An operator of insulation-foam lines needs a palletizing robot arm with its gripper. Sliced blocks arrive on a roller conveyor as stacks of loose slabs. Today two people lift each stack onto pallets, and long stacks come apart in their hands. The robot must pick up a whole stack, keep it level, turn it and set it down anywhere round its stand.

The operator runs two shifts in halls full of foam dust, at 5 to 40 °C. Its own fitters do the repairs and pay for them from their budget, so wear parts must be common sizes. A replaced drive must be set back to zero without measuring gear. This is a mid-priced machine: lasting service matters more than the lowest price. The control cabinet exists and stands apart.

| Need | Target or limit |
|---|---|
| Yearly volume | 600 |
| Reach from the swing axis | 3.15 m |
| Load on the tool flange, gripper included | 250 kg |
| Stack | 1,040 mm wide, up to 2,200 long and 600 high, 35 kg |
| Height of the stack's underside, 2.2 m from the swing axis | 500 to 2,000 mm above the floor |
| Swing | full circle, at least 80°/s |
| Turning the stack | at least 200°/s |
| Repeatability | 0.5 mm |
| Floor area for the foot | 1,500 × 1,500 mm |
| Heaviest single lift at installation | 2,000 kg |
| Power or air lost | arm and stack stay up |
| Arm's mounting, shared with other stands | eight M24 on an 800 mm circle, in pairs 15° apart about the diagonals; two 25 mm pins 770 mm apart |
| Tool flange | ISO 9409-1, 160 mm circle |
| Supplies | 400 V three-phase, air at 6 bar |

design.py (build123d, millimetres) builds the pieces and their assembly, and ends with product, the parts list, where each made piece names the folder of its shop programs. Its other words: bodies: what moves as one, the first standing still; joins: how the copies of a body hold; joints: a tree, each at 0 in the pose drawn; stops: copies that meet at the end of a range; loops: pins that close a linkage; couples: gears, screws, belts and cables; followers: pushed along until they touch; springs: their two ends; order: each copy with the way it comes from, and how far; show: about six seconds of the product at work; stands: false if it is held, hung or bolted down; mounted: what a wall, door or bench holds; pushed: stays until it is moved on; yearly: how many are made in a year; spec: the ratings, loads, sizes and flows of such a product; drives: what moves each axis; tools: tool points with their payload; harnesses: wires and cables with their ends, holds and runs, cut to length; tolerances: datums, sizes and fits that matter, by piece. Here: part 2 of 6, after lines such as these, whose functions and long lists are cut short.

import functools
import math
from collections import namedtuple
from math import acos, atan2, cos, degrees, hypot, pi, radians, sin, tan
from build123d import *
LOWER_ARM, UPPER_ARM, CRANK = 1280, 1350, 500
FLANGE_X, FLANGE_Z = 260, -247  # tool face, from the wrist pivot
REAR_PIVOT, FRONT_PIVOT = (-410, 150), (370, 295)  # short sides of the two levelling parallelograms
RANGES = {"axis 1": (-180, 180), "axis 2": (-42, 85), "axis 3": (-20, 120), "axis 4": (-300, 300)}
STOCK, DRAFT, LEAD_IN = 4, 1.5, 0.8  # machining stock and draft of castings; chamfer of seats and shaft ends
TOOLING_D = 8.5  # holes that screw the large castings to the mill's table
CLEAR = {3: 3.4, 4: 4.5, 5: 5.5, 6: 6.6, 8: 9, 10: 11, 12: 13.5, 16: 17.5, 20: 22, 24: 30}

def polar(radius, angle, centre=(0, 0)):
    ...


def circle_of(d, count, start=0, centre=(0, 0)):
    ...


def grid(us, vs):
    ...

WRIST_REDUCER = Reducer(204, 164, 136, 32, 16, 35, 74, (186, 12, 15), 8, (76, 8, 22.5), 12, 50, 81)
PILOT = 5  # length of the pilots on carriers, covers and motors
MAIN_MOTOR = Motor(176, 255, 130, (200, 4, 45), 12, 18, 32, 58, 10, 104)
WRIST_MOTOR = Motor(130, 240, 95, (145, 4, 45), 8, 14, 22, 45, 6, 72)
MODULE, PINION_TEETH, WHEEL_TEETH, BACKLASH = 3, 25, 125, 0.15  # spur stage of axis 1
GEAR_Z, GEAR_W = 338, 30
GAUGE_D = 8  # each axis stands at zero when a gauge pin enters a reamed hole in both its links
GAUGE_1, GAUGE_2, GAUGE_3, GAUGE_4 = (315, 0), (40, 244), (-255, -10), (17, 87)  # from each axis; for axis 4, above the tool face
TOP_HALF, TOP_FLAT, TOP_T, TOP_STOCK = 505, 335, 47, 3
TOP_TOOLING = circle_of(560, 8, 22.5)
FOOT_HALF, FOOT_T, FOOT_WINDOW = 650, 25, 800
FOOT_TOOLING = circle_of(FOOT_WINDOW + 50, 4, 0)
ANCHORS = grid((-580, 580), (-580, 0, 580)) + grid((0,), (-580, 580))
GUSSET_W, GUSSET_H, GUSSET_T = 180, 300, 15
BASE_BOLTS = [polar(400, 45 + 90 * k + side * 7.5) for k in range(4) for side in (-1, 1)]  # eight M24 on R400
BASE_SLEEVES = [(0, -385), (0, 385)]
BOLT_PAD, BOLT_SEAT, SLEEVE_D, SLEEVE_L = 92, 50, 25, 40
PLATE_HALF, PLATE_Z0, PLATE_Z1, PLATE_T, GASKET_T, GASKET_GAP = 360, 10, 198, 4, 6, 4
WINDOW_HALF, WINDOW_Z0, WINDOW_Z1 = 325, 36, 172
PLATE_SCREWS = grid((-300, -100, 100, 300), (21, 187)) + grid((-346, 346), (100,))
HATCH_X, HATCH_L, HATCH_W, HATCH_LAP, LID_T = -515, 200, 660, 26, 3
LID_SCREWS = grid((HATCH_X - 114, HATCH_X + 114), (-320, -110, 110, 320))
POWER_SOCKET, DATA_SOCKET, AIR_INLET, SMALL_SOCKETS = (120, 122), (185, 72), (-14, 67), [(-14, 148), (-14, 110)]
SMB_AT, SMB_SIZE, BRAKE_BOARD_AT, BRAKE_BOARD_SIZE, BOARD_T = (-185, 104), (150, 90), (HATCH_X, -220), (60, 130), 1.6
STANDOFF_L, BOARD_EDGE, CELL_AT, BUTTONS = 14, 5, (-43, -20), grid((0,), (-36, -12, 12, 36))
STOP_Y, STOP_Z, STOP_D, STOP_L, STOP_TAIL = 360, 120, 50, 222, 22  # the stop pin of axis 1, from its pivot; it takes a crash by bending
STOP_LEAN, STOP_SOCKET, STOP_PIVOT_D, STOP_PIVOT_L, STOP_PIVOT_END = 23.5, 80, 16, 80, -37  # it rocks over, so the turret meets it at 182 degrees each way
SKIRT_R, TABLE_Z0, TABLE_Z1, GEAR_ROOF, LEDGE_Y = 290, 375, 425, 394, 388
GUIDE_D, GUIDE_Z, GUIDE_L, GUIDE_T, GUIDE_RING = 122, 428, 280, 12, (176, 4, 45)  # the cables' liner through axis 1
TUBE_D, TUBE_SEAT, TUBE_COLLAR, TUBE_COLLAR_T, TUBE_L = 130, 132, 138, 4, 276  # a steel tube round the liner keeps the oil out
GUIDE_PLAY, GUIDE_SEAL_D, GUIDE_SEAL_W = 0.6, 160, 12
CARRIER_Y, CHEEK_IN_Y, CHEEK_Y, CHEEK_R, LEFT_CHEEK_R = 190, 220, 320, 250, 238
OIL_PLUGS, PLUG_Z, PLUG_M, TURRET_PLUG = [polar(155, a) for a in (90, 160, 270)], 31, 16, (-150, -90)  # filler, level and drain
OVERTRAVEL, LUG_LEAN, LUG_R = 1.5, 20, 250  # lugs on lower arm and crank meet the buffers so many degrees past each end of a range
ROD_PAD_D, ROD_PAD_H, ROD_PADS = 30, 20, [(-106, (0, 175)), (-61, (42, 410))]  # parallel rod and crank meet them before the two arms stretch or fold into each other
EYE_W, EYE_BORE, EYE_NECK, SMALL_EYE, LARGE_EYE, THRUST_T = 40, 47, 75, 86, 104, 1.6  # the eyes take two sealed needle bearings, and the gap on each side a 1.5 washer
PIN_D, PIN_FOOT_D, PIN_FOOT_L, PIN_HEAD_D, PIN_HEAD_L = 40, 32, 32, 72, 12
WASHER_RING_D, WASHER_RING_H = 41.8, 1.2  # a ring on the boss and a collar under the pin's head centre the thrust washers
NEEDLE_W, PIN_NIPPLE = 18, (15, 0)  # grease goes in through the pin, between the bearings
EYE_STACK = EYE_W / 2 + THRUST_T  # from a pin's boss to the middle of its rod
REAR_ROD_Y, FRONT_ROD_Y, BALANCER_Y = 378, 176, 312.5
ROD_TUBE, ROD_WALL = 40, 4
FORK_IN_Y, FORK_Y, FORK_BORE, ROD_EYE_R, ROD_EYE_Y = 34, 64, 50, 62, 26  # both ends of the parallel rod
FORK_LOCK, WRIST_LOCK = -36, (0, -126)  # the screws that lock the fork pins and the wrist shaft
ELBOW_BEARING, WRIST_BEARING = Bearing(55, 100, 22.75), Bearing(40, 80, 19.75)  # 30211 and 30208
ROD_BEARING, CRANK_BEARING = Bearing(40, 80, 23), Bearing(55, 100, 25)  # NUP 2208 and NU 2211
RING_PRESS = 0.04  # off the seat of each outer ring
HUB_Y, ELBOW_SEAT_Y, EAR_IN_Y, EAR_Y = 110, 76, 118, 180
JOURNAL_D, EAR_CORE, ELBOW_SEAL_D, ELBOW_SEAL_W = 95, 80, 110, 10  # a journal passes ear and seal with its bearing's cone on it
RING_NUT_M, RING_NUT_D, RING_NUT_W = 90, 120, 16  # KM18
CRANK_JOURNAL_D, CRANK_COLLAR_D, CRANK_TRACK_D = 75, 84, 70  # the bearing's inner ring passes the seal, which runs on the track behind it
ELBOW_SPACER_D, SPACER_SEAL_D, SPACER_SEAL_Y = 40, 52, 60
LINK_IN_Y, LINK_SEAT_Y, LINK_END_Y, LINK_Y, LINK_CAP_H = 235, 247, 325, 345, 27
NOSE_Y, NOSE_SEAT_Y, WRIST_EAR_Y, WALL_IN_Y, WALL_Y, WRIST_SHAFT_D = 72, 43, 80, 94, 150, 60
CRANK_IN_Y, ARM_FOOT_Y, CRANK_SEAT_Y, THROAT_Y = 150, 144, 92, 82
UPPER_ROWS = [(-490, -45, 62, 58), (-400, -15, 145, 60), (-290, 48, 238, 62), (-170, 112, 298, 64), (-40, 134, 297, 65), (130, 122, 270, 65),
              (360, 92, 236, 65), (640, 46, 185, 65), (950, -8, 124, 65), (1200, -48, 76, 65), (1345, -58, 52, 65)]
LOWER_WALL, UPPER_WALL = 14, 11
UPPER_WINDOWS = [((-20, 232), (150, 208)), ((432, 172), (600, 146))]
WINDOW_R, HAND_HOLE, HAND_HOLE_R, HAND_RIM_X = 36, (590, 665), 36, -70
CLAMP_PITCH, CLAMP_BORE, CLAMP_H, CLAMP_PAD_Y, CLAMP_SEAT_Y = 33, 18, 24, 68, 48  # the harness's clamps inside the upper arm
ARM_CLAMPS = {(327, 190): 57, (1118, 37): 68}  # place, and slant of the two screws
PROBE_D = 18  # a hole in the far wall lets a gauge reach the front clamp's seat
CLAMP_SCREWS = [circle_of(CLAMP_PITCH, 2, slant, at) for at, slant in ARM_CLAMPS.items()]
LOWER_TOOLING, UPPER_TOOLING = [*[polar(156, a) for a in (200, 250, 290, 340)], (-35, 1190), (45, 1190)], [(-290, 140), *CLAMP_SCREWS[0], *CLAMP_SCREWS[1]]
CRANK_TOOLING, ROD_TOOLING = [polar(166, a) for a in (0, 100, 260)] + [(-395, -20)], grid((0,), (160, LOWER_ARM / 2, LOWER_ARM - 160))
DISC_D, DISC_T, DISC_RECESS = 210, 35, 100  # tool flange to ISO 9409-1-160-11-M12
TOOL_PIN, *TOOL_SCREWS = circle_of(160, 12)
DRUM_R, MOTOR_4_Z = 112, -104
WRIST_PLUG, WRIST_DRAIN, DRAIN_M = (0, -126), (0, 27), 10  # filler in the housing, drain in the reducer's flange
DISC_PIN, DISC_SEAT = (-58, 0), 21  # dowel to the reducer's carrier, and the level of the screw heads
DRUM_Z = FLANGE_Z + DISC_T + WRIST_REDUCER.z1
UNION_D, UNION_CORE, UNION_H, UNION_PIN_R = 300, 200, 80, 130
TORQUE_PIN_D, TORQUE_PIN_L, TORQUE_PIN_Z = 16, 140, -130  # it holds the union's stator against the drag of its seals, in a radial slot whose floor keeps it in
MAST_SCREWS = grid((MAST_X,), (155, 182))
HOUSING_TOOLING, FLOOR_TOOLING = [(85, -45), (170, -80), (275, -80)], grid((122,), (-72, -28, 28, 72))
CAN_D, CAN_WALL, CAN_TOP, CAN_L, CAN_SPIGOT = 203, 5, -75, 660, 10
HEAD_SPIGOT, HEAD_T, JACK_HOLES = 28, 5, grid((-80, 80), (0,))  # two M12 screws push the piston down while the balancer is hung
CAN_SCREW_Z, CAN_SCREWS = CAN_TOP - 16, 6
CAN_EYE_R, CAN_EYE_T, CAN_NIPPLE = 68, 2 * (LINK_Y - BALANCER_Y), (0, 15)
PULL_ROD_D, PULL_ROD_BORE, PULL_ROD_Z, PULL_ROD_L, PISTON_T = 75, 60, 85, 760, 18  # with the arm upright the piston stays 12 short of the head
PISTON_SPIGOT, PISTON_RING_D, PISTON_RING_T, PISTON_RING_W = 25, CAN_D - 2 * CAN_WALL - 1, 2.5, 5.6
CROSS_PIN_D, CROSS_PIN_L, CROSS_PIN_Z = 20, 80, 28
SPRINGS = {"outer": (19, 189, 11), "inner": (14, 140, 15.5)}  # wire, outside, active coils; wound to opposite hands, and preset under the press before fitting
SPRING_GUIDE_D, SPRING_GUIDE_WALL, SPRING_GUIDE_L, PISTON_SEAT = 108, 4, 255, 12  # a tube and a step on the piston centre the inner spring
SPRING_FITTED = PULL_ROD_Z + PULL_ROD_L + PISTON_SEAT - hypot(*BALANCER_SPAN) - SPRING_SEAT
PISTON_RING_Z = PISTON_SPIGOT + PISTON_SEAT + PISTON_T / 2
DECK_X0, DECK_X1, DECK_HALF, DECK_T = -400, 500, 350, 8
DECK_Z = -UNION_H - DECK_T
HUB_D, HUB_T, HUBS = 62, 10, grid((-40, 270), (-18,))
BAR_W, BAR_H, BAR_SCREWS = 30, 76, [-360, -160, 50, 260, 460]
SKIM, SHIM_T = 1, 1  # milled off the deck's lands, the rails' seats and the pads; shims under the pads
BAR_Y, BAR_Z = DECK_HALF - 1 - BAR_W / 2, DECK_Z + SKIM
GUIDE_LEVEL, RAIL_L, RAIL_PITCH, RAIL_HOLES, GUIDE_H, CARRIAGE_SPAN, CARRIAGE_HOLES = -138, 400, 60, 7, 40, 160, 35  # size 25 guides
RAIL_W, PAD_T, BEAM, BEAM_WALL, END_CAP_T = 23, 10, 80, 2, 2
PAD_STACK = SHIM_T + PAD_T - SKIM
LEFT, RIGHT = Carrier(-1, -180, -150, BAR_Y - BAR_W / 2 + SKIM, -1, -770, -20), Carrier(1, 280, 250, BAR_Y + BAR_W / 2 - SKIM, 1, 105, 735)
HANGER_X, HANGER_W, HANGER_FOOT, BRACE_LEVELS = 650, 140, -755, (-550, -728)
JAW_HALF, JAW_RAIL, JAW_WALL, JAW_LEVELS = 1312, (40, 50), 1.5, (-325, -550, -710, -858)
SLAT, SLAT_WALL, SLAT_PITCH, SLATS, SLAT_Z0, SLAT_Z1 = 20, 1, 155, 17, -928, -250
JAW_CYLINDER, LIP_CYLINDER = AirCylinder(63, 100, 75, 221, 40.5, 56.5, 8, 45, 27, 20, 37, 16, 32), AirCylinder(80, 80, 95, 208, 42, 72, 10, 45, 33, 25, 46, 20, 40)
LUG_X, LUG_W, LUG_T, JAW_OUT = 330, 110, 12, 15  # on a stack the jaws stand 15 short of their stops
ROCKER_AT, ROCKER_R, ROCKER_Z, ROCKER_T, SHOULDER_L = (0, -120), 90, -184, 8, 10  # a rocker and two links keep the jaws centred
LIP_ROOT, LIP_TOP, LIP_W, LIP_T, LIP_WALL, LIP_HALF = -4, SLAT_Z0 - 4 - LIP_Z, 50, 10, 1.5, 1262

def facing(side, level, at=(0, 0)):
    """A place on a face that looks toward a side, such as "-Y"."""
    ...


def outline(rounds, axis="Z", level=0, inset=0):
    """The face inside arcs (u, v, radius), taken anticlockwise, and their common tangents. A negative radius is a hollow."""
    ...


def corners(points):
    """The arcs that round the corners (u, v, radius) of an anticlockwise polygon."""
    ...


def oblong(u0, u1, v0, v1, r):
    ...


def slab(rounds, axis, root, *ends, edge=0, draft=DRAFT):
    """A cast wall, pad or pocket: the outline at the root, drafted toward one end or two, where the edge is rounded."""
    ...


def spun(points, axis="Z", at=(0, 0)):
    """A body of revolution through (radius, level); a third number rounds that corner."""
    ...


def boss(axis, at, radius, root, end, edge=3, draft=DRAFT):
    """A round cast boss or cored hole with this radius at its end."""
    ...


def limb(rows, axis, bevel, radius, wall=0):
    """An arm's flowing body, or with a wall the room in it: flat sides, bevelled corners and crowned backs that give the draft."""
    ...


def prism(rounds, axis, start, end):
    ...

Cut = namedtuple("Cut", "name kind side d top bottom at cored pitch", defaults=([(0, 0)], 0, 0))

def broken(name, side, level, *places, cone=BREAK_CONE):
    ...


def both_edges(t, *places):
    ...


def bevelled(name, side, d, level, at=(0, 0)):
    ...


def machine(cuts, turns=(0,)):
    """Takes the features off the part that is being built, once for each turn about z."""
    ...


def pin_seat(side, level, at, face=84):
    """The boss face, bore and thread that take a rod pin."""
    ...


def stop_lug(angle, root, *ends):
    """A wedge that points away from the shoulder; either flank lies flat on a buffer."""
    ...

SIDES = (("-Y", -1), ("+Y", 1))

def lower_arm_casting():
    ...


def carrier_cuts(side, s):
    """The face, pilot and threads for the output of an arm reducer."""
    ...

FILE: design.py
LOWER_ARM_CUTS = [
    *carrier_cuts("+Y", 1),
    Cut("bearing boss", "face", "-Y", 156, -ARM_FOOT_Y - STOCK, -ARM_FOOT_Y, cored=80),
    bevelled("bearing boss's edge", "-Y", 150, -ARM_FOOT_Y),
    Cut("crank bearing seat", "seat", "-Y", CRANK_BEARING.outside - RING_PRESS, -ARM_FOOT_Y, -CRANK_SEAT_Y, cored=78),
    Cut("room behind the bearing", "bore", "-Y", 86, -CRANK_SEAT_Y, -CRANK_SEAT_Y + 3),
    Cut("grease nipple", "port", "-Y", 6, -CRANK_SEAT_Y + 3, -THROAT_Y + 3),
    Cut("gauge hole", "ream", "+Y", GAUGE_D, 142, 116, [GAUGE_2]),
    *[Cut("rod pads", "tap", "-X", 8, x, x + 26, [at]) for x, at in ROD_PADS],
    *[cut for side, s in SIDES for cut in (Cut("ear face", "face", side, 142, s * (EAR_Y + STOCK), s * EAR_Y, [(0, LOWER_ARM)], EAR_CORE - 2),
                                           bevelled("ear's edge", side, 136, s * EAR_Y, (0, LOWER_ARM)),
                                           Cut("journal seat", "seat", side, JOURNAL_D, s * EAR_Y, s * (EAR_IN_Y - 1), [(0, LOWER_ARM)], EAR_CORE - 2))],
    Cut("tooling", "drill", "-Y", TOOLING_D, -200, 200, LOWER_TOOLING)]


def make_lower_arm():
    with BuildPart() as arm:
        add(lower_arm_casting())
        machine(LOWER_ARM_CUTS)
    return arm.part


ROD_FORK_CUTS = [cut for side, s in SIDES for cut in (Cut("fork face", "face", side, 104, s * (FORK_Y + STOCK), s * FORK_Y, [(-CRANK, 0)]),
                                                      bevelled("fork face's edge", side, 97, s * FORK_Y, (-CRANK, 0)),
                                                      Cut("fork bore", "seat", side, FORK_BORE, s * FORK_Y, s * (FORK_IN_Y - 1), [(-CRANK, 0)]))]
ROD_FORK_CUTS.append(Cut("lock screw", "tap", "-Y", 6, -FORK_Y, 15 - FORK_Y, [(FORK_LOCK - CRANK, 0)]))
CRANK_ROWS = [(-190, -186, -152, -105, 70), (-250, -184, -70, -92, 18), (-320, -158, 20, -80, 40), (-400, -88, 58, -68, 54), (-450, -62, 59, -62, 57), (-495, -59, 59, -57, 57)]  # x, y0, y1, z0, z1
CRANK_ROOF = 22


@functools.cache
def crank_slot():
    return slab([(-540, -70, 45), (-442, -100, 10), (-426, -54.5, -6), (-285, 62, 50), (-560, 120, 50)], "Y", 0, -FORK_IN_Y, FORK_IN_Y, edge=5)


def crank_pocket():
    """It is open below. Its roof steps down under the fork's slot, and so ties the arm's two walls together from end to end."""
    with BuildPart() as pocket:
        loft([outline(oblong(y0 + 20, y1 - 18, z0 - 30, z1 - CRANK_ROOF, 10), "X", x) for x, y0, y1, z0, z1 in CRANK_ROWS[1:4]])
        add(slab([(-440, -54, 20), (-240, 24, 20), (-240, 80, 20), (-440, 80, 20)], "Y", 0, -FORK_IN_Y - CRANK_ROOF, FORK_IN_Y + CRANK_ROOF, edge=15), mode=Mode.SUBTRACT)
    return pocket.part


@functools.cache
def crank_casting():
    with BuildPart() as crank:
        loft([outline(oblong(*row[1:], 15), "X", row[0]) for row in CRANK_ROWS])
        add(crank_pocket(), mode=Mode.SUBTRACT)
        add(slab([(0, 0, 186), (-255, -30, 72)], "Y", -168, -CARRIER_Y + 2, -CRANK_IN_Y + 1, edge=8))
        for angle in (RANGES["axis 3"][1] + OVERTRAVEL - LUG_LEAN, RANGES["axis 3"][0] - OVERTRAVEL + LUG_LEAN - 90):
            add(stop_lug(angle, -168, 1 - CARRIER_Y, 4 - CRANK_IN_Y))
        add(boss("Y", (0, 0), 141, -180, -CARRIER_Y - STOCK))
        add(boss("Y", CRANK_TOOLING[-1], 11, -78, -105, edge=2))  # a square start for the drill
        add(spun([(0, -FORK_Y - STOCK), (48, -FORK_Y - STOCK), (49, -FORK_Y + 2), (ROD_EYE_R, -FORK_Y + 2, 8), (ROD_EYE_R, FORK_Y - 2, 8), (49, FORK_Y - 2), (48, FORK_Y + STOCK), (0, FORK_Y + STOCK)], "Y", (-CRANK, 0)))
        add(crank_slot(), mode=Mode.SUBTRACT)
    return crank.part


CRANK_CUTS = [
    *carrier_cuts("-Y", -1),
    Cut("room for the journal's collar", "bore", "-Y", CRANK_COLLAR_D + 6, -CARRIER_Y + PILOT + 1, -CARRIER_Y + 12),
    Cut("journal seat", "seat", "-Y", CRANK_JOURNAL_D, -CARRIER_Y + 12, -CRANK_IN_Y + 2),
    Cut("gauge hole", "ream", "-Y", GAUGE_D, -CARRIER_Y, 16 - CARRIER_Y, [GAUGE_3]),
    *ROD_FORK_CUTS,
    Cut("tooling", "drill", "-Y", TOOLING_D, -200, 80, CRANK_TOOLING)]


def make_crank():
    with BuildPart() as crank:
        add(crank_casting())
        machine(CRANK_CUTS)
    return crank.part


@functools.cache
def parallel_rod_casting():
    neck, top = 125, LOWER_ARM
    with BuildPart() as rod:
        add(slab([(0, 0, ROD_EYE_R), (132, neck, -100), (132, top - neck, -100), (0, top, ROD_EYE_R), (-132, top - neck, -100), (3958, top / 2, 4000), (-132, neck, -100)], "Y", 0, -ROD_EYE_Y + 1, ROD_EYE_Y - 1, edge=8))
        for _, s in SIDES:
            add(slab([(0, 150, 20), (0, top - 150, 20)], "Y", s * 28, s * 14, edge=5, draft=20), mode=Mode.SUBTRACT)
            for z in (0, top):
                add(boss("Y", (0, z), 52, s * 15, s * (ROD_EYE_Y + STOCK)))
                add(boss("Y", (0, z), 31, s * 40, 0, edge=0), mode=Mode.SUBTRACT)
    return rod.part


ROD_ENDS = [(0, 0), (0, LOWER_ARM)]
PARALLEL_ROD_CUTS = [
    *[Cut("eye faces", "face", side, 110, s * (ROD_EYE_Y + STOCK), s * ROD_EYE_Y, ROD_ENDS, 60) for side, s in SIDES],
    Cut("bearing seats", "seat", "-Y", ROD_BEARING.outside - RING_PRESS, -ROD_EYE_Y, ROD_BEARING.width / 2, ROD_ENDS, 60),
    Cut("shoulders", "bore", "-Y", 70, ROD_BEARING.width / 2, 18, ROD_ENDS, 60),
    Cut("seal seats", "seat", "+Y", ROD_BEARING.outside, ROD_EYE_Y, ROD_EYE_Y - 9, ROD_ENDS, 60),
    Cut("tooling", "drill", "-Y", TOOLING_D, -ROD_EYE_Y, ROD_EYE_Y, ROD_TOOLING)]


def make_parallel_rod():
    with BuildPart() as rod:
        add(parallel_rod_casting())
        machine(PARALLEL_ROD_CUTS)
    return rod.part


@functools.cache
def upper_arm_skin():
    with BuildPart() as arm:
        add(limb(UPPER_ROWS, "X", (0, 0), 22))
        add(slab([(0, 0, 88), (240, 112, 26), (-78, 158, 30)], "Y", 0, -96, 96, edge=20))  # legs down to the elbow
        for centre, radius, pad, half in (((0, 0), 78, 66, HUB_Y), ((UPPER_ARM, 0), 66, 52, NOSE_Y), ((-CRANK, 0), ROD_EYE_R + 2, 48, FORK_Y)):
            side = [(radius - half / 36, half - 2, 5), (pad + 1, half - 2), (pad, half + STOCK), (0, half + STOCK)]
            add(spun([(radius, 0), *side, *[(r, -y, *edge) for r, y, *edge in reversed(side)]], "Y", centre))
        for _, s in SIDES:
            add(boss("Y", (0, 0), 38, s * 120, s * (ELBOW_SEAT_Y - STOCK)), mode=Mode.SUBTRACT)
            add(boss("Y", (UPPER_ARM, 0), 29, s * 80, -s, edge=0), mode=Mode.SUBTRACT)
        for a, b in CLAMP_SCREWS:
            add(slab([(*a, 14), (*b, 14)], "Y", -58, -CLAMP_PAD_Y, edge=2))
    return arm.part


@functools.cache
def upper_arm_room():
    with BuildPart() as room:
        add(limb(UPPER_ROWS, "X", (0, 0), 22, UPPER_WALL))
        add(prism(oblong(-405, 1275, -100, 100, 10), "Z", -100, 400), mode=Mode.INTERSECT)
        add(slab(corners([(-170, -140, 20), (330, -140, 20), (330, 60, 20), (262, 84, 20), (250, 160, 20), (-40, 190, 20), (-50, 122, 20), (-170, 90, 20)]), "Y", 0, -44, 44, edge=8))  # between the legs
        for a, b in UPPER_WINDOWS:
            add(slab([(*a, WINDOW_R + 2), (*b, WINDOW_R + 2)], "Y", 0, -125, 125))
        add(prism([(1190, 0, 32), (1240, 0, 32)], "Z", 20, 150))  # the cables' way out
        for a, b in CLAMP_SCREWS:
            add(slab([(*a, 12), (*b, 12)], "Y", -60, -CLAMP_SEAT_Y, edge=2), mode=Mode.SUBTRACT)
    return room.part


@functools.cache
def tail_slot():
    return slab([(-CRANK, 0, 74), (-590, 60, 40), (-590, -120, 40), (-330, -95, 50)], "Y", 0, -FORK_IN_Y, FORK_IN_Y, edge=5)


@functools.cache
def upper_arm_casting():
    with BuildPart() as arm:
        add(upper_arm_skin())
        add(upper_arm_room(), mode=Mode.SUBTRACT)
        add(tail_slot(), mode=Mode.SUBTRACT)
    return arm.part


UPPER_ARM_CUTS = [
    *[cut for side, s in SIDES for cut in (
        Cut("hub face", "face", side, 140, s * (HUB_Y + STOCK), s * HUB_Y),
        bevelled("hub's edge", side, 133, s * HUB_Y),
        Cut("elbow seal seat", "seat", side, ELBOW_SEAL_D, s * HUB_Y, s * (HUB_Y - ELBOW_SEAL_W), cored=74),
        Cut("elbow bearing seat", "seat", side, ELBOW_BEARING.outside - RING_PRESS, s * (HUB_Y - ELBOW_SEAL_W), s * ELBOW_SEAT_Y, cored=74),
        Cut("grease room", "bore", side, 88, s * ELBOW_SEAT_Y, s * (ELBOW_SEAT_Y - 8)),
        Cut("spacer seal seat", "seat", side, SPACER_SEAL_D, s * (ELBOW_SEAT_Y - 8), s * SPACER_SEAL_Y),
        Cut("room for the spacer", "bore", side, ELBOW_SPACER_D + 4, s * SPACER_SEAL_Y, s * 40),
        Cut("nose face", "face", side, 110, s * (NOSE_Y + STOCK), s * NOSE_Y, [(UPPER_ARM, 0)]),
        bevelled("nose's edge", side, 105, s * NOSE_Y, (UPPER_ARM, 0)),
        Cut("wrist bearing seat", "seat", side, WRIST_BEARING.outside - RING_PRESS, s * NOSE_Y, s * NOSE_SEAT_Y, [(UPPER_ARM, 0)], 56),
        Cut("room for the wrist shaft", "bore", side, 70, s * NOSE_SEAT_Y, -s, [(UPPER_ARM, 0)], 56))],
    *ROD_FORK_CUTS,
    Cut("way for the gauge", "drill", "+Y", PROBE_D, CLAMP_PAD_Y, CLAMP_SEAT_Y - 4, list(ARM_CLAMPS)[1:]),
    Cut("tooling", "drill", "-Y", TOOLING_D, -80, 80, UPPER_TOOLING)]


def make_upper_arm():
    with BuildPart() as arm:
        add(upper_arm_casting())
        machine(UPPER_ARM_CUTS)
    return arm.part


LINK_PARTING = -298


def link_core():
    return boss("Y", FRONT_PIVOT, 26, -350, -262, edge=8, draft=2)  # hollows the long front boss


@functools.cache
def link_casting():
    """The three-pivot link: its rear arm is cranked outward and its front arm inward."""
    with BuildPart() as link:
        add(slab([(0, 12, 66), (*FRONT_PIVOT, 44), (110, 545, -300), (-215, 200, 50), (*REAR_PIVOT, 42)], "Y", LINK_PARTING, -360, -200))
        add(prism(corners([(-480, -350, 1), (-330, -350, 60), (-215, -330, 60), (150, -330, 60), (300, -300, 60), (440, -300, 1),
                           (440, -250, 1), (300, -250, 60), (150, -272, 60), (-215, -272, 60), (-330, -282, 60), (-480, -282, 1)]), "Z", -100, 400), mode=Mode.INTERSECT)
        add(spun([(0, -LINK_Y - STOCK), (66, -LINK_Y - STOCK), (76, -325, 8), (78, LINK_PARTING), (76, STOCK - LINK_IN_Y), (0, STOCK - LINK_IN_Y)], "Y"))
        add(spun([(0, EYE_STACK - REAR_ROD_Y - STOCK), (44, EYE_STACK - REAR_ROD_Y - STOCK), (46, LINK_PARTING), (45.5, -276, 5), (0, -276)], "Y", REAR_PIVOT))
        add(spun([(0, -306), (46, -306, 5), (46.5, LINK_PARTING), (40, STOCK - EYE_STACK - FRONT_ROD_Y), (0, STOCK - EYE_STACK - FRONT_ROD_Y)], "Y", FRONT_PIVOT))
        for pocket in ([(-325, 150, 24), (-105, 70, 24), (-35, 125, 24), (-35, 200, 24), (-210, 204, 24)], [(35, 125, 24), (95, 92, 24), (235, 220, 24), (35, 198, 24)]):
            add(slab(pocket, "Y", -230, LINK_PARTING, edge=8, draft=3), mode=Mode.SUBTRACT)
        for mouth, floor in ((-360, -300), (-220, -290)):
            add(boss("Y", (0, 0), 38, mouth, floor), mode=Mode.SUBTRACT)
        add(boss("Y", REAR_PIVOT, 26, -270, -296, edge=6, draft=3), mode=Mode.SUBTRACT)
        add(boss("Y", FRONT_PIVOT, 11, -190, -219), mode=Mode.SUBTRACT)
        add(link_core(), mode=Mode.SUBTRACT)
    return link.part


LINK_CUTS = [
    Cut("hub face", "face", "+Y", 158, STOCK - LINK_IN_Y, -LINK_IN_Y, cored=76),
    Cut("inner bearing seat", "seat", "+Y", ELBOW_BEARING.outside - RING_PRESS, -LINK_IN_Y, -LINK_SEAT_Y - ELBOW_BEARING.width, cored=76),
    Cut("shoulder", "bore", "+Y", 88, -LINK_SEAT_Y - ELBOW_BEARING.width, -305),
    *pin_seat("+Y", -EYE_STACK - FRONT_ROD_Y, FRONT_PIVOT, 96),
    Cut("cap face", "face", "-Y", 142, -LINK_Y - STOCK, -LINK_Y, cored=76),
    Cut("outer bearing seat", "seat", "-Y", ELBOW_BEARING.outside - RING_PRESS, -LINK_Y, -LINK_END_Y + ELBOW_BEARING.width, cored=76),
    *pin_seat("-Y", EYE_STACK - REAR_ROD_Y, REAR_PIVOT, 96),
    Cut("tooling", "drill", "-Y", TOOLING_D, -360, -190, [REAR_PIVOT, FRONT_PIVOT])]


def make_levelling_link():
    with BuildPart() as link:
        add(link_casting())
        machine(LINK_CUTS)
    return link.part


@functools.cache
def tilt_housing_casting():
    axis = (FLANGE_X, 0)
    horn = [(0, 0, 50), (150, -120, 48), (325, -138, 30), (742, 10, -392), (*FRONT_PIVOT, 50), (88, 78, -62)]
    with BuildPart() as housing:
        add(slab(horn, "Y", -WALL_IN_Y - 16, -WALL_IN_Y, -WALL_Y + 6, edge=13))
        add(slab([(0, 0, 50), (150, -120, 48), (310, -136, 32), (310, -92, 28), (205, 20, -80)], "Y", WALL_IN_Y + 16, WALL_IN_Y, WALL_Y - 6, edge=13))
        add(slab(corners([(165, -95, 22), (322, -100, 22), (322, 40, 200), (345, 200, 16), (272, 222, 16), (160, 30, 60)]), "Y", -WALL_Y, -WALL_Y + 18, edge=4, draft=25), mode=Mode.SUBTRACT)  # sunk panel
        add(slab(oblong(104, 330, -116, 116, 20), "Z", -140, -162, -120, edge=8))
        add(spun([(0, DRUM_Z - STOCK), (DRUM_R, DRUM_Z - STOCK), (DRUM_R, MOTOR_4_Z - 3, 10), (0, MOTOR_4_Z - 3)], "Z", axis))
        add(slab(oblong(FLANGE_X - 67, FLANGE_X + 67, -67, 67, 10), "Z", MOTOR_4_Z - 10, MOTOR_4_Z + STOCK))
        add(boss("Y", FRONT_PIVOT, 46, -125, EYE_STACK - FRONT_ROD_Y - STOCK))
        for _, s in SIDES:
            add(boss("Y", (0, 0), 43, s * 125, s * (WALL_Y + STOCK)))
            add(boss("Y", (0, 0), 44, s * 112, s * WRIST_EAR_Y))
            add(boss("Y", (0, 0), 24, s * 160, s * (WRIST_EAR_Y - 5)), mode=Mode.SUBTRACT)
        add(spun([(0, -200), (WRIST_REDUCER.body / 2 - STOCK, -200), (WRIST_REDUCER.body / 2 - 5, -141, 3), (30, -141), (29, -100), (0, -100)], "Z", axis), mode=Mode.SUBTRACT)
    return housing.part


WRIST_AXIS = [(FLANGE_X, 0)]
TILT_HOUSING_CUTS = [
    Cut("reducer face", "face", "-Z", 230, DRUM_Z - STOCK, DRUM_Z, WRIST_AXIS, 150),
    bevelled("drum's edge", "-Z", 2 * DRUM_R, DRUM_Z, *WRIST_AXIS),
    Cut("reducer seat", "seat", "-Z", WRIST_REDUCER.body, DRUM_Z, DRUM_Z + 41, WRIST_AXIS, 56),
    Cut("motor seat", "seat", "-Z", WRIST_MOTOR.spigot, DRUM_Z + 41, MOTOR_4_Z + 1, WRIST_AXIS, 56),
    Cut("reducer screws", "tap", "-Z", 8, DRUM_Z, DRUM_Z + 20, circle_of(*WRIST_REDUCER.case_ring, *WRIST_AXIS)),
    Cut("torque pin", "ream", "-Z", TORQUE_PIN_D, -162, TORQUE_PIN_Z, [(FLANGE_X - UNION_PIN_R, 0)]),
    Cut("motor face", "flat", "+Z", (140, 140), MOTOR_4_Z + STOCK, MOTOR_4_Z, WRIST_AXIS),
    Cut("motor screws", "tap", "+Z", 8, MOTOR_4_Z, MOTOR_4_Z - 23, circle_of(*WRIST_MOTOR.ring, *WRIST_AXIS)),
    Cut("oil plug", "tap", "+X", PLUG_M, FLANGE_X + DRUM_R, FLANGE_X + DRUM_R - 16, [WRIST_PLUG], pitch=1.5),
    Cut("oil way", "drill", "+X", 8, FLANGE_X + DRUM_R, FLANGE_X + 40, [WRIST_PLUG]),
    *[cut for side, s in SIDES for cut in (Cut("ear face", "face", side, 92, s * (WALL_Y + STOCK), s * WALL_Y), bevelled("ear's edge", side, 86, s * WALL_Y),
                                           Cut("shaft seat", "seat", side, WRIST_SHAFT_D, s * WALL_Y, s * (WRIST_EAR_Y - 1), cored=47))],
    *pin_seat("-Y", EYE_STACK - FRONT_ROD_Y, FRONT_PIVOT, 98),
    bevelled("pin boss's edge", "-Y", 92, EYE_STACK - FRONT_ROD_Y, FRONT_PIVOT),
    Cut("set screw", "port", "+Z", 10, 52, 24, [WRIST_LOCK]),
    Cut("gauge hole", "ream", "+X", GAUGE_D, FLANGE_X + DRUM_R, FLANGE_X + DRUM_R - 12, [(0, FLANGE_Z + GAUGE_4[1])]),
    Cut("mast screws", "tap", "+Y", 8, -WALL_IN_Y, -WALL_IN_Y - 20, MAST_SCREWS),
    Cut("tooling", "drill", "-Y", TOOLING_D, -160, 160, [*HOUSING_TOOLING, FRONT_PIVOT]),
    Cut("tooling", "drill", "+Z", TOOLING_D, -110, -170, FLOOR_TOOLING)]


def make_tilt_housing():
    with BuildPart() as housing:
        add(tilt_housing_casting())
        machine(TILT_HOUSING_CUTS)
    return housing.part


SPIGOT_END = EYE_NECK + 15


@functools.cache
def eye_forging(d):
    """A rod's eye, with a neck along z that is cut down to a spigot for the tube."""
    half = EYE_W / 2 + 1
    with BuildPart() as eye:
        add(spun([(0, -half), (d / 2 - 2, -half, 5), (d / 2, 0), (d / 2 - 2, half, 5), (0, half)], "Y"))
        add(spun([(0, 26), (18, 26), (18, 52), (ROD_TUBE / 2, 62), (ROD_TUBE / 2, SPIGOT_END + 5), (0, SPIGOT_END + 5)]))
        add(slab(oblong(-d, d, -d, SPIGOT_END + 2.9, 10), "Y", 0, -24, 24, draft=6), mode=Mode.INTERSECT)
        add(slab([(0, 0, d / 2 - 3), (0, 52, 17)], "Y", 0, -11, 11, edge=6, draft=6))
        for _, s in SIDES:
            add(boss("Y", (0, 0), 19, s * 25, s * 3, draft=7), mode=Mode.SUBTRACT)
    return eye.part


def eye_cuts(d):
    return [*[Cut("eye face", "face", side, d + 2, s * (EYE_W / 2 + 1), s * EYE_W / 2, cored=40) for side, s in SIDES],
            Cut("bearing seat", "seat", "+Y", EYE_BORE - RING_PRESS, EYE_W / 2, -EYE_W / 2 - 1),
            Cut("spigot's end", "face", "+Z", ROD_TUBE + 4, SPIGOT_END + 3, SPIGOT_END),
            Cut("spigot", "step", "+Z", 52, SPIGOT_END, EYE_NECK, cored=ROD_TUBE - 2 * ROD_WALL - 0.6)]


def make_small_eye(d=SMALL_EYE):
    with BuildPart() as eye:
        add(eye_forging(d))
        machine(eye_cuts(d))
    return eye.part


def make_large_eye():
    return make_small_eye(LARGE_EYE)

# ================================================================ turned pieces
# Diameters from z = 0 on, each with the level at which it ends; two diameters make a cone. reliefs: (diameter, from, to).
Turned = namedtuple("Turned", "outside inside reliefs edge", defaults=([], [], LEAD_IN))
SLIP, TIGHT, RING_FIT = 0.04, 0.05, 0.02  # off or on a shaft's diameter; the inner rings sit on m5
ROD_SEAT, ELBOW_SEAT, WRIST_SEAT = (bearing.bore + RING_FIT for bearing in (ROD_BEARING, ELBOW_BEARING, WRIST_BEARING))
DRILLED_BORE = 25  # bores up to this are left as drilled
JOURNAL_Y = ELBOW_SEAT_Y + 2  # the journal's inner end
ELBOW_SHOULDER_Y, WRIST_SHOULDER_Y = ELBOW_SEAT_Y + ELBOW_BEARING.width, NOSE_SEAT_Y + WRIST_BEARING.width
PIN_L, CRANK_JOURNAL_L = PIN_FOOT_L + 2 * EYE_STACK, CARRIER_Y - PILOT - 1 - CRANK_SEAT_Y
JOURNAL_END_Y = LINK_END_Y + 13
FORK_HEAD, WRIST_HEAD, PINION_L, POST_L = 8, 10, 106, DECK_Z - ROCKER_Z
WRIST_SHAFT_END, WRIST_SHIM_T = 115, 2  # the screw clamps the bush on the shim, which sets the bearings
EXTENSION_L = HANGER_X - BEAM / 2 - PAD_T - (LUG_X + JAW_CYLINDER.shoulder + JAW_OUT)
TURNED = {
    "rod pin": Turned([(PIN_FOOT_D - 0.02, PIN_FOOT_L + WASHER_RING_H), (PIN_D, PIN_L - WASHER_RING_H), (WASHER_RING_D, PIN_L), (PIN_HEAD_D, PIN_L + PIN_HEAD_L)], [(CLEAR[12], PIN_L), (20, PIN_L + PIN_HEAD_L)]),
    "crank journal": Turned([(CRANK_COLLAR_D, 6), (CRANK_JOURNAL_D + TIGHT, 36), (CRANK_TRACK_D, CRANK_JOURNAL_L - CRANK_BEARING.width), (CRANK_BEARING.bore + RING_FIT, CRANK_JOURNAL_L)]),
    "fork pin": Turned([(92, FORK_HEAD), (FORK_BORE + TIGHT, FORK_HEAD + FORK_Y - ROD_BEARING.width / 2), (ROD_SEAT, FORK_HEAD + FORK_Y + 45)]),
    "fork bush": Turned([(92, FORK_HEAD - 1), (FORK_BORE + TIGHT, FORK_HEAD + FORK_Y - ROD_BEARING.width / 2)],
                        [(20, 13), (CLEAR[12], 25), (ROD_SEAT + SLIP, FORK_HEAD + FORK_Y - ROD_BEARING.width / 2)]),
    "elbow journal": Turned([(d, y - JOURNAL_Y) for d, y in ((ELBOW_SEAT, ELBOW_SHOULDER_Y), (JOURNAL_D + TIGHT, EAR_Y - 6), (RING_NUT_M, EAR_Y + RING_NUT_W + 2), (70, LINK_SEAT_Y),
                                                              (ELBOW_SEAT, LINK_END_Y - 4), (50, JOURNAL_END_Y))], [(22, JOURNAL_END_Y - JOURNAL_Y)],
                            [(root, y - JOURNAL_Y, y + 4 - JOURNAL_Y) for root, y in ((RING_NUT_M - 3, EAR_Y - 6), (47.7, LINK_END_Y - 4))]),  # M90 x 2 and M50 x 1.5
    "elbow spacer": Turned([(ELBOW_SPACER_D, 2 * JOURNAL_Y)], [(22, 2 * JOURNAL_Y)]),  # the tie rod clamps the journals on it; its length sets the bearings

    "elbow cap": Turned([(132, 52)], [(RING_NUT_D + 2, RING_NUT_W + 4), (70 - 2 * TIGHT, 52)], edge=1.5),
    "balancer spacer": Turned([(70, LINK_END_Y - LINK_SEAT_Y - CRANK_BEARING.width)], [(ELBOW_BEARING.bore + 0.2, LINK_END_Y - LINK_SEAT_Y - CRANK_BEARING.width)]),
    "link cap": Turned([(ELBOW_BEARING.outside - RING_PRESS + 2 * TIGHT, 10), (118, 10 + LINK_CAP_H)], [(88, 33)]),
    "wrist shaft": Turned([(80, WRIST_HEAD), (WRIST_SHAFT_D + TIGHT, WRIST_HEAD + WALL_Y - WRIST_SHOULDER_Y), (WRIST_SEAT, WRIST_HEAD + WALL_Y + WRIST_SHAFT_END)]),
    "wrist bush": Turned([(80, WRIST_HEAD - 1), (WRIST_SHAFT_D + TIGHT, WRIST_HEAD + WALL_Y - WRIST_SHOULDER_Y)],
                         [(20, 31), (CLEAR[12], WRIST_HEAD + WALL_Y - WRIST_SHAFT_END - WRIST_SHIM_T), (WRIST_SEAT + SLIP, WRIST_HEAD + WALL_Y - WRIST_SHOULDER_Y)]),
    "turning disc": Turned([(DISC_D, DISC_T)], [(DISC_RECESS, 8), (0, DISC_T - PILOT - 1), (WRIST_REDUCER.pilot, DISC_T)]),
    "cable guide": Turned([(GUIDE_D - GUIDE_PLAY, GUIDE_L), (200, GUIDE_L + GUIDE_T)], [(108, GUIDE_L + GUIDE_T)], edge=2.5),
    "centre tube": Turned([(TUBE_D, TUBE_L + GEAR_ROOF - GUIDE_Z), (TUBE_SEAT + 1.5 * TIGHT, TUBE_L - TUBE_COLLAR_T), (TUBE_COLLAR, TUBE_L - 0.5)], [(GUIDE_D, TUBE_L - 0.5)], edge=1.5),
    "pinion": Turned([(MODULE * (PINION_TEETH + 2), GEAR_W + 4), (52, PINION_L)], [(MAIN_MOTOR.shaft, PINION_L)]),
    "pinion washer": Turned([(44, 5)], [(CLEAR[8], 5)], edge=0.5),
    "can head": Turned([(CAN_D - 2 * CAN_WALL - 0.6, HEAD_SPIGOT), (CAN_D, HEAD_SPIGOT + HEAD_T)]),
    "can bottom": Turned([(CAN_D, 15), (CAN_D - 2 * CAN_WALL - 0.6, 15 + CAN_SPIGOT), (SPRING_GUIDE_D - 2 * SPRING_GUIDE_WALL - 0.6, 42)], [(PULL_ROD_D + 5, 42)]),
    "piston": Turned([(PULL_ROD_BORE - 0.6, PISTON_SPIGOT), (SPRING_GUIDE_D, PISTON_SPIGOT + PISTON_SEAT), (190, PISTON_SPIGOT + PISTON_SEAT + PISTON_T)],
                     reliefs=[(PISTON_RING_D - 2 * PISTON_RING_T, PISTON_RING_Z - 3, PISTON_RING_Z + 3)]),
    "rod plug": Turned([(PULL_ROD_D, PULL_ROD_Z - EYE_NECK), (PULL_ROD_BORE - 0.6, 66)], [(ROD_TUBE - 2 * ROD_WALL, 17)]),
    "rod extension": Turned([(30, EXTENSION_L)]),
    "rocker post": Turned([(48, 8), (48, 24, POST_L)]),
    "truss hub": Turned([(HUB_D, HUB_T)], [(CLEAR[6], 3.5), (11, HUB_T)], edge=1.5),
}


def lathe_section(piece):
    """The half section as (radius, z), up the outside and down the inside, with its square corners chamfered."""
    def side(steps):
        levels = [0, *[step[-1] for step in steps]]
        return [point for step, start in zip(steps, levels) for point in ((step[0] / 2, start), (step[-2] / 2, step[-1]))]

    length = piece.outside[-1][-1]
    inside = piece.inside + [(0, length)] * (not piece.inside or piece.inside[-1][-1] < length)
    ring = list(dict.fromkeys(side(piece.outside) + side(inside)[::-1]))
    section = []
    for a, b, c in zip(ring[-1:] + ring[:-1], ring, ring[1:] + ring[:1]):
        back, on = Vector(a) - Vector(b), Vector(c) - Vector(b)
        edge = min(piece.edge, back.length / 2.5, on.length / 2.5)
        square = 2 * b[0] > DRILLED_BORE and abs(back.dot(on)) < 1e-6 and on.cross(back).Z > 0
        section += [(b[0] + edge * way.X, b[1] + edge * way.Y) for way in (back.normalized(), on.normalized())] if square else [b]
    return section


def turned(name, cuts=()):
    piece = TURNED[name]
    with BuildPart() as part:
        with BuildSketch(Plane.XZ):
            Polygon(*lathe_section(piece), align=None)
            for d, start, end in piece.reliefs:
                with Locations((d / 2, start)):
                    Rectangle(10, end - start, align=Align.MIN, mode=Mode.SUBTRACT)
        revolve(axis=Axis.Z)
        machine(cuts)
    return part.part


def end_thread(name, m=12):
    length = TURNED[name].outside[-1][-1]
    return [Cut("end thread", "tap", "+Z", m, length, length - 26)]


DISC_CUTS = [Cut("tool screws", "port", "-Z", 12, 0, DISC_T + 4, TOOL_SCREWS), Cut("tool pin", "ream", "-Z", 12, 0, 14, [TOOL_PIN]),
             Cut("screw heads", "spot", "-Z", 20, 8, DISC_SEAT, circle_of(*WRIST_REDUCER.carrier_ring)),
             Cut("carrier screws", "drill", "-Z", CLEAR[12] - 0.5, DISC_SEAT, DISC_T + 0.3, circle_of(*WRIST_REDUCER.carrier_ring)),
             Cut("carrier pin", "ream", "+Z", 12, DISC_T, DISC_T - 17, [DISC_PIN]), Cut("gauge hole", "ream", "+X", GAUGE_D, DISC_D / 2, DISC_D / 2 - 12, [(0, GAUGE_4[0])])]
PIN_CUTS = [Cut("grease nipple", "tap", "+Z", 6, PIN_L + PIN_HEAD_L, PIN_L + PIN_HEAD_L - 7.5, [PIN_NIPPLE]),
            Cut("grease way", "way", "+Z", 3, PIN_L + 2, PIN_L - EYE_STACK - 1, [PIN_NIPPLE]),
            Cut("grease outlet", "way", "+X", 3, PIN_D / 2, PIN_NIPPLE[0], [(0, PIN_L - EYE_STACK)])]
PULLER_THREAD, FORK_PIN_CUTS = [Cut("thread for a puller", "tap", "-Z", 12, 0, 18)], [Cut("lock screw", "drill", "-Z", CLEAR[6], 0, FORK_HEAD + 3, [(FORK_LOCK, 0)])]
CAN_HEAD_CUTS = [Cut("jack holes", "port", "+Z", 12, HEAD_SPIGOT + HEAD_T, -5, JACK_HOLES)]
CAN_SCREW_CUTS = [Cut("can screws", "tap", "+X", 10, CAN_D / 2 - CAN_WALL, CAN_D / 2 - 29, [(0, CAN_SCREW_Z - CAN_TOP + HEAD_SPIGOT)])]
CAN_TURNS = [360 * (k + 0.5) / CAN_SCREWS for k in range(CAN_SCREWS)]
GUIDE_CUTS = [Cut("screws", "drill", "+Z", CLEAR[6], GUIDE_L + GUIDE_T, GUIDE_L - 1, circle_of(*GUIDE_RING))]
ROD_PLUG_CUTS = [Cut("cross pin", "ream", "+X", CROSS_PIN_D, 32, -36, [(0, PULL_ROD_Z - EYE_NECK + CROSS_PIN_Z)])]
EXTENSION_CUTS = [*end_thread("rod extension"), Cut("piston rod", "tap", "-Z", JAW_CYLINDER.thread, 0, 36, pitch=1.5)]
TOMMY_HOLE = [Cut("hole for a tommy bar", "drill", "+X", 8, 15, -17, [(0, 70)])]


def make_rod_pin():
    return turned("rod pin", PIN_CUTS)


def make_crank_journal():
    return turned("crank journal")


def make_fork_pin():
    return turned("fork pin", end_thread("fork pin") + PULLER_THREAD + FORK_PIN_CUTS)


def make_fork_bush():
    return turned("fork bush")


def make_elbow_journal():
    return turned("elbow journal")


def make_elbow_cap():
    return turned("elbow cap")


def make_elbow_spacer():
    return turned("elbow spacer")


def make_balancer_spacer():
    return turned("balancer spacer")


def make_centre_tube():
    return turned("centre tube")


def make_rocker_post():
    return turned("rocker post", end_thread("rocker post", 10))


def make_truss_hub():
    return turned("truss hub")


def make_link_cap():
    return turned("link cap")


def make_wrist_shaft():
    return turned("wrist shaft", end_thread("wrist shaft"))


def make_wrist_bush():
    return turned("wrist bush")


def make_turning_disc():
    return turned("turning disc", DISC_CUTS)


def make_cable_guide():
    return turned("cable guide", GUIDE_CUTS)


def make_pinion_washer():
    return turned("pinion washer")


def radial_places(radius, z):
    """Places round the balancer's can, facing outward."""
    return [Rot(0, 0, turn) * facing("+X", radius, (0, z)) for turn in CAN_TURNS]


def make_can_head():
    with BuildPart() as head:
        add(turned("can head", CAN_HEAD_CUTS))
        machine(CAN_SCREW_CUTS, CAN_TURNS)
    return head.part


def make_can_bottom():
    return turned("can bottom")


def make_piston():
    return turned("piston")


def make_rod_plug():
    return turned("rod plug", ROD_PLUG_CUTS)


def make_rod_extension():
    return turned("rod extension", EXTENSION_CUTS + TOMMY_HOLE)


def gear_outline(teeth):
    """Involute teeth of 20 degrees, the first one along x."""
    pitch_r = MODULE * teeth / 2
    base, root, tip = pitch_r * cos(radians(20)), pitch_r - 1.25 * MODULE, pitch_r + MODULE

    def half_angle(r):
        roll = acos(min(1, base / r))
        return degrees((pi * MODULE / 2 - BACKLASH) / 2 / pitch_r + tan(radians(20)) - radians(20) - tan(roll) + roll)

    start, edges = max(base, root + 0.1), []
    radii = [start + (tip - start) * k / 4 for k in range(5)]
    for k in range(teeth):
        middle = 360 * k / teeth
        up, down = ([Vector(polar(r, middle + side * half_angle(r))) for r in (root, *radii)] for side in (-1, 1))
        edges += [Edge.make_line(*up[:2]), Edge.make_spline(up[1:]), Edge.make_three_point_arc(up[-1], polar(tip, middle), down[-1]), Edge.make_spline(down[:0:-1]),
                  Edge.make_line(down[1], down[0]), Edge.make_line(down[0], polar(root, middle + 360 / teeth - half_angle(root)))]
    return Face(Wire(edges))


def make_pinion():
    with BuildPart() as pinion:
        add(turned("pinion"))
        with BuildSketch():
            Circle(MODULE * PINION_TEETH)
            add(gear_outline(PINION_TEETH), mode=Mode.SUBTRACT)
        extrude(amount=GEAR_W + 4, mode=Mode.SUBTRACT)
        Box(MAIN_MOTOR.shaft / 2 + 3.3, MAIN_MOTOR.key, PINION_L, align=(Align.MIN, Align.CENTER, Align.MIN), mode=Mode.SUBTRACT)  # keyway, DIN 6885
    return pinion.part


# ================================================================ tubes and bars, along z from 0
ON_FLOOR, HANGING = (Align.CENTER, Align.CENTER, Align.MIN), (Align.CENTER, Align.CENTER, Align.MAX)


def tube(d, wall, length, holes=(), hole_d=0):
    with BuildPart() as part:
        with BuildSketch():
            Circle(d / 2)
            Circle(d / 2 - wall, mode=Mode.SUBTRACT)
        extrude(amount=length)
        if holes:
            with Locations(*holes):
                Hole(hole_d / 2, 2 * wall)
    return part.part


def box_tube(w, h, wall, length, cuts=()):
    with BuildPart() as part:
        with BuildSketch():
            RectangleRounded(w, h, 2 * wall)
            RectangleRounded(w - 2 * wall, h - 2 * wall, wall, mode=Mode.SUBTRACT)
        extrude(amount=length)
        machine(cuts)
    return part.part


def make_rear_rod_tube():
    return tube(ROD_TUBE, ROD_WALL, LOWER_ARM - 2 * EYE_NECK)


def make_front_rod_tube():
    return tube(ROD_TUBE, ROD_WALL, UPPER_ARM - 2 * EYE_NECK)


def make_balancer_can():
    with BuildPart() as can:
        add(tube(CAN_D, CAN_WALL, CAN_L))
        machine(both_edges(CAN_L, (CAN_D / 2, 0)))
        with Locations(*radial_places(CAN_D / 2, CAN_L + CAN_SCREW_Z - CAN_TOP)):
            Hole(CLEAR[10] / 2, 2 * CAN_WALL)
    return can.part


def make_pull_rod():
    return tube(PULL_ROD_D, (PULL_ROD_D - PULL_ROD_BORE) / 2, PULL_ROD_L, [facing(side + "X", s * PULL_ROD_D / 2, (0, CROSS_PIN_Z)) for side, s in (("-", -1), ("+", 1))], CROSS_PIN_D)


STOP_PIN_CUTS = [Cut("pivot", "drill", "+Y", STOP_PIVOT_D + 0.25, STOP_D / 2, -STOP_D / 2 - 2)]


def make_stop_pin():
    with BuildPart() as pin:
        with Locations((0, 0, -STOP_TAIL)):
            Cylinder(STOP_D / 2, STOP_TAIL + STOP_L, align=ON_FLOOR)
        machine(STOP_PIN_CUTS)
    return pin.part


def make_spring_guide():
    return tube(SPRING_GUIDE_D, SPRING_GUIDE_WALL, SPRING_GUIDE_L)


def make_outer_spring():
    return tube(SPRINGS["outer"][1], SPRINGS["outer"][0], SPRING_FITTED)


def make_inner_spring():
    return tube(SPRINGS["inner"][1], SPRINGS["inner"][0], SPRING_FITTED)


def beam_y(carrier):
    return carrier.rail_y + carrier.out * (GUIDE_H + PAD_STACK + BEAM / 2)


PAD_HOLES = [(end * CARRIAGE_SPAN / 2 + u * CARRIAGE_HOLES / 2, v * CARRIAGE_HOLES / 2) for end in (-1, 1) for u, v in grid((-1, 1), (-1, 1))]
HANGER_L = GUIDE_LEVEL - BEAM / 2 - HANGER_FOOT


def beam_cuts(carrier):
    return [Cut("ways for the carriage screws", "drill", "+Y", 14, BEAM / 2, -BEAM / 2, [(v, carrier.carriage_x - carrier.x0 + u) for u, v in PAD_HOLES])]


def span(carrier):
    return 2 * beam_y(carrier) - BEAM


def cross_tube_cuts(carrier):
    return [Cut("way for the rod's screw", "drill", "+X", 22, BEAM / 2, -BEAM / 2, [(0, span(carrier) / 2)])]


def make_left_beam(carrier=LEFT):
    return box_tube(BEAM, BEAM, BEAM_WALL, carrier.x1 - carrier.x0, beam_cuts(carrier))


def make_right_beam():
    return make_left_beam(RIGHT)


def make_left_cross_tube(carrier=LEFT):
    return box_tube(BEAM, BEAM, BEAM_WALL, span(carrier), cross_tube_cuts(carrier))


def make_right_cross_tube():
    return make_left_cross_tube(RIGHT)


def make_left_brace():
    return box_tube(*JAW_RAIL, JAW_WALL, span(LEFT))


def make_right_brace():
    return box_tube(*JAW_RAIL, JAW_WALL, span(RIGHT))


HANGER_EDGES = [broken("open end", "-Z", 0, (HANGER_W / 2, 0), (0, 0))]


def hanger_blank():
    return box_tube(HANGER_W, BEAM, BEAM_WALL, HANGER_L)


def make_hanger():
    return box_tube(HANGER_W, BEAM, BEAM_WALL, HANGER_L, HANGER_EDGES)


def make_jaw_tube():
    return box_tube(*JAW_RAIL, JAW_WALL, 2 * JAW_HALF)


def make_jaw_slat():
    return box_tube(SLAT, SLAT, SLAT_WALL, SLAT_Z1 - SLAT_Z0)


def make_lip_bar():
    return box_tube(LIP_W, LIP_T, LIP_WALL, 2 * LIP_HALF)


RAIL_SCREWS = [(RAIL_PITCH * (k - RAIL_HOLES // 2), 0) for k in range(RAIL_HOLES)]
RAIL_BAR_CUTS = [*[Cut("rail seat", "land", side, (DECK_X1 - DECK_X0, RAIL_W + 2), s * BAR_W / 2, s * (BAR_W / 2 - SKIM), [((DECK_X0 + DECK_X1) / 2, GUIDE_LEVEL - BAR_Z + 1)])
                   for side, s in SIDES],  # the rail stands on the lower wall
                 Cut("deck screws", "tap", "+Z", 10, 0, -26, grid(BAR_SCREWS, (0,))),
                 Cut("rail screws", "tap", "+Y", 6, BAR_W / 2, -BAR_W / 2 - 2, [(c.rail_x + x, GUIDE_LEVEL - BAR_Z) for c in (LEFT, RIGHT) for x, _ in RAIL_SCREWS])]


def make_rail_bar():
    with BuildPart() as bar:
        with Locations(((DECK_X0 + DECK_X1) / 2, 0)):
            Box(DECK_X1 - DECK_X0, BAR_W, BAR_H, align=HANGING)
        machine(RAIL_BAR_CUTS)
    return bar.part


# ================================================================ plate and sheet, flat on z = 0
def holes(points, d):
    with Locations(*points):
        Hole(d / 2)


def octagon(half, flat):
    return [(half, -flat), (half, flat), (flat, half), (-flat, half), (-half, flat), (-half, -flat), (-flat, -half), (flat, -half)]


def rounded(points, r):
    return outline(corners([(*point, r) for point in points]))


def board_holes(size, centre=(0, 0)):
    return grid(*[(c - s / 2 + BOARD_EDGE, c + s / 2 - BOARD_EDGE) for s, c in zip(size, centre)])


PEDESTAL_TOP_CUTS = [*[Cut("robot's seat", "flat", "+Z", (2 * TOP_HALF + 4, TOP_HALF + 4), TOP_T + TOP_STOCK, TOP_T, [(0, s * TOP_HALF / 2)]) for _, s in SIDES],
                     broken("upper edge", "+Z", TOP_T, (TOP_HALF, 0)), broken("lower edge", "-Z", 0, (TOP_HALF, 0)), Cut("tooling", "drill", "+Z", TOOLING_D, TOP_T, 0, TOP_TOOLING),
                     Cut("base bolts", "tap", "+Z", 24, TOP_T, -6, BASE_BOLTS), Cut("locating pins", "ream", "+Z", SLEEVE_D, TOP_T, TOP_T - SLEEVE_L / 2, BASE_SLEEVES)]


def pedestal_top_blank():
    with BuildPart() as plate:
        extrude(rounded(octagon(TOP_HALF, TOP_FLAT), 20), amount=TOP_T + TOP_STOCK)
    return plate.part


def make_pedestal_top():
    with BuildPart() as plate:
        add(pedestal_top_blank())
        machine(PEDESTAL_TOP_CUTS)
    return plate.part


FOOT_CUTS = [broken("upper edge", "+Z", FOOT_T, (FOOT_HALF, 0))]


def pedestal_foot_blank():
    with BuildPart() as plate:
        with BuildSketch():
            RectangleRounded(2 * FOOT_HALF, 2 * FOOT_HALF, 40)
            Circle(FOOT_WINDOW / 2, mode=Mode.SUBTRACT)
        extrude(amount=FOOT_T)
        holes(ANCHORS, 24)
        holes(FOOT_TOOLING, TOOLING_D)
    return plate.part


def make_pedestal_foot():
    with BuildPart() as plate:
        add(pedestal_foot_blank())
        machine(FOOT_CUTS)
    return plate.part


def make_pedestal_gusset():
    with BuildPart() as plate:
        with BuildSketch():
            Polygon((15, 0), (GUSSET_W, 0), (GUSSET_W, 25), (25, GUSSET_H), (0, GUSSET_H), (0, 15), align=None)
        extrude(amount=GUSSET_T)
    return plate.part


PLATE_OUTLINE = corners([(-PLATE_HALF, PLATE_Z0, 8), (PLATE_HALF, PLATE_Z0, 8), (PLATE_HALF, PLATE_Z1 - 30, 10), (PLATE_HALF - 30, PLATE_Z1, 10), (30 - PLATE_HALF, PLATE_Z1, 10), (-PLATE_HALF, PLATE_Z1 - 30, 10)])
PLATE_EDGES = both_edges(PLATE_T, (0, PLATE_Z0))
POWER_SOCKET_SCREWS = grid((-16, 16), (-41.5, 41.5))  # housing size 10 B
STANDOFF_D, SPACER_D = 4.2, 12  # a steel spacer in each hole of a foam gasket sets its squeeze at a third


def connector_plate_blank():
    with BuildPart() as plate:
        extrude(outline(PLATE_OUTLINE), amount=PLATE_T)
        with BuildSketch():
            with Locations(POWER_SOCKET):
                RectangleRounded(36, 66, 2)
        extrude(amount=PLATE_T, mode=Mode.SUBTRACT)
        holes([(POWER_SOCKET[0] + u, POWER_SOCKET[1] + v) for u, v in POWER_SOCKET_SCREWS], 4)
        holes(PLATE_SCREWS, CLEAR[6])
        holes(SMALL_SOCKETS, 16.3)
        holes([DATA_SOCKET, AIR_INLET], 20.3)
        holes(board_holes(SMB_SIZE, SMB_AT), STANDOFF_D)
    return plate.part


def make_connector_plate():
    with BuildPart() as plate:
        add(connector_plate_blank())
        machine(PLATE_EDGES)
    return plate.part


def make_plate_gasket():
    with BuildPart() as gasket:
        extrude(outline(PLATE_OUTLINE), amount=GASKET_T)
        extrude(outline(oblong(-WINDOW_HALF, WINDOW_HALF, WINDOW_Z0, WINDOW_Z1, 20)), amount=GASKET_T, mode=Mode.SUBTRACT)
        holes(PLATE_SCREWS, SPACER_D)
    return gasket.part


LID_OUTLINE = oblong(HATCH_X - HATCH_L / 2 - HATCH_LAP, HATCH_X + HATCH_L / 2 + HATCH_LAP, -HATCH_W / 2 - HATCH_LAP, HATCH_W / 2 + HATCH_LAP, 24)
LID_EDGES = both_edges(LID_T, (HATCH_X, HATCH_W))


def base_lid_blank():
    with BuildPart() as lid:
        extrude(outline(LID_OUTLINE), amount=LID_T)
        holes(LID_SCREWS, CLEAR[6])
        holes([(BRAKE_BOARD_AT[0] + u, BRAKE_BOARD_AT[1] + v) for u, v in BUTTONS], 12)
        holes(board_holes(BRAKE_BOARD_SIZE, BRAKE_BOARD_AT), STANDOFF_D)
    return lid.part


def make_base_lid():
    with BuildPart() as lid:
        add(base_lid_blank())
        machine(LID_EDGES)
    return lid.part


def make_button_guard():
    """A frame higher than the buttons, so that a foot or a tool laid down lifts no brake."""
    with BuildPart() as guard:
        with BuildSketch():
            RectangleRounded(42, 116, 12)
            RectangleRounded(26, 100, 4, mode=Mode.SUBTRACT)
        extrude(amount=8)
    return guard.part


def make_lid_gasket():
    with BuildPart() as gasket:
        extrude(outline(LID_OUTLINE), amount=GASKET_T)
        extrude(outline(oblong(HATCH_X - HATCH_L / 2, HATCH_X + HATCH_L / 2, -HATCH_W / 2, HATCH_W / 2, 20)), amount=GASKET_T, mode=Mode.SUBTRACT)
        holes(LID_SCREWS, SPACER_D)
    return gasket.part


CAN_EYE_CUTS = [Cut("bearing seat", "seat", "-Z", CRANK_BEARING.outside - RING_PRESS, 0, CAN_EYE_T / 2 + CRANK_BEARING.width / 2, cored=88),
                Cut("seal seat", "seat", "+Z", CRANK_BEARING.outside, CAN_EYE_T, CAN_EYE_T - 12, cored=88),
                Cut("grease nipple", "port", "+Y", 6, CAN_EYE_R + 1, CRANK_BEARING.outside / 2 - 3, [CAN_NIPPLE])]


def can_eye_blank():
    foot = CAN_TOP + HEAD_T + 4
    with BuildPart() as eye:
        extrude(outline([(0, 0, CAN_EYE_R), (-52, foot, 4), (52, foot, 4)]), amount=CAN_EYE_T)
        holes([(0, 0)], 88)
    return eye.part


def make_can_eye():
    with BuildPart() as eye:
        add(can_eye_blank())
        machine(CAN_EYE_CUTS)
    return eye.part


DECK_WINDOWS = [*[(*xs, *ys) for xs, ys in grid(((-310, -200), (250, 310)), ((-290, -LUG_W / 2), (LUG_W / 2, 290)))],
                (370, 460, -290, 290), (-135, 135, -300, -165), (-135, 10, 165, 300)]
DECK_EDGES = both_edges(DECK_T, (DECK_X0, 0), *[(x0, (y0 + y1) / 2) for x0, _, y0, y1 in DECK_WINDOWS])
DECK_CUTS = [*[Cut("lands for the rail bars", "land", "-Z", (DECK_X1 - DECK_X0, BAR_W + 1), 0, SKIM, [((DECK_X0 + DECK_X1) / 2, s * (BAR_Y + 0.5))]) for _, s in SIDES],
             Cut("union's pilot", "seat", "-Z", DISC_RECESS, 0, DECK_T + 0.5, cored=DISC_RECESS - 6), Cut("union's pin", "ream", "+Z", 12, DECK_T, -4, [TOOL_PIN])]
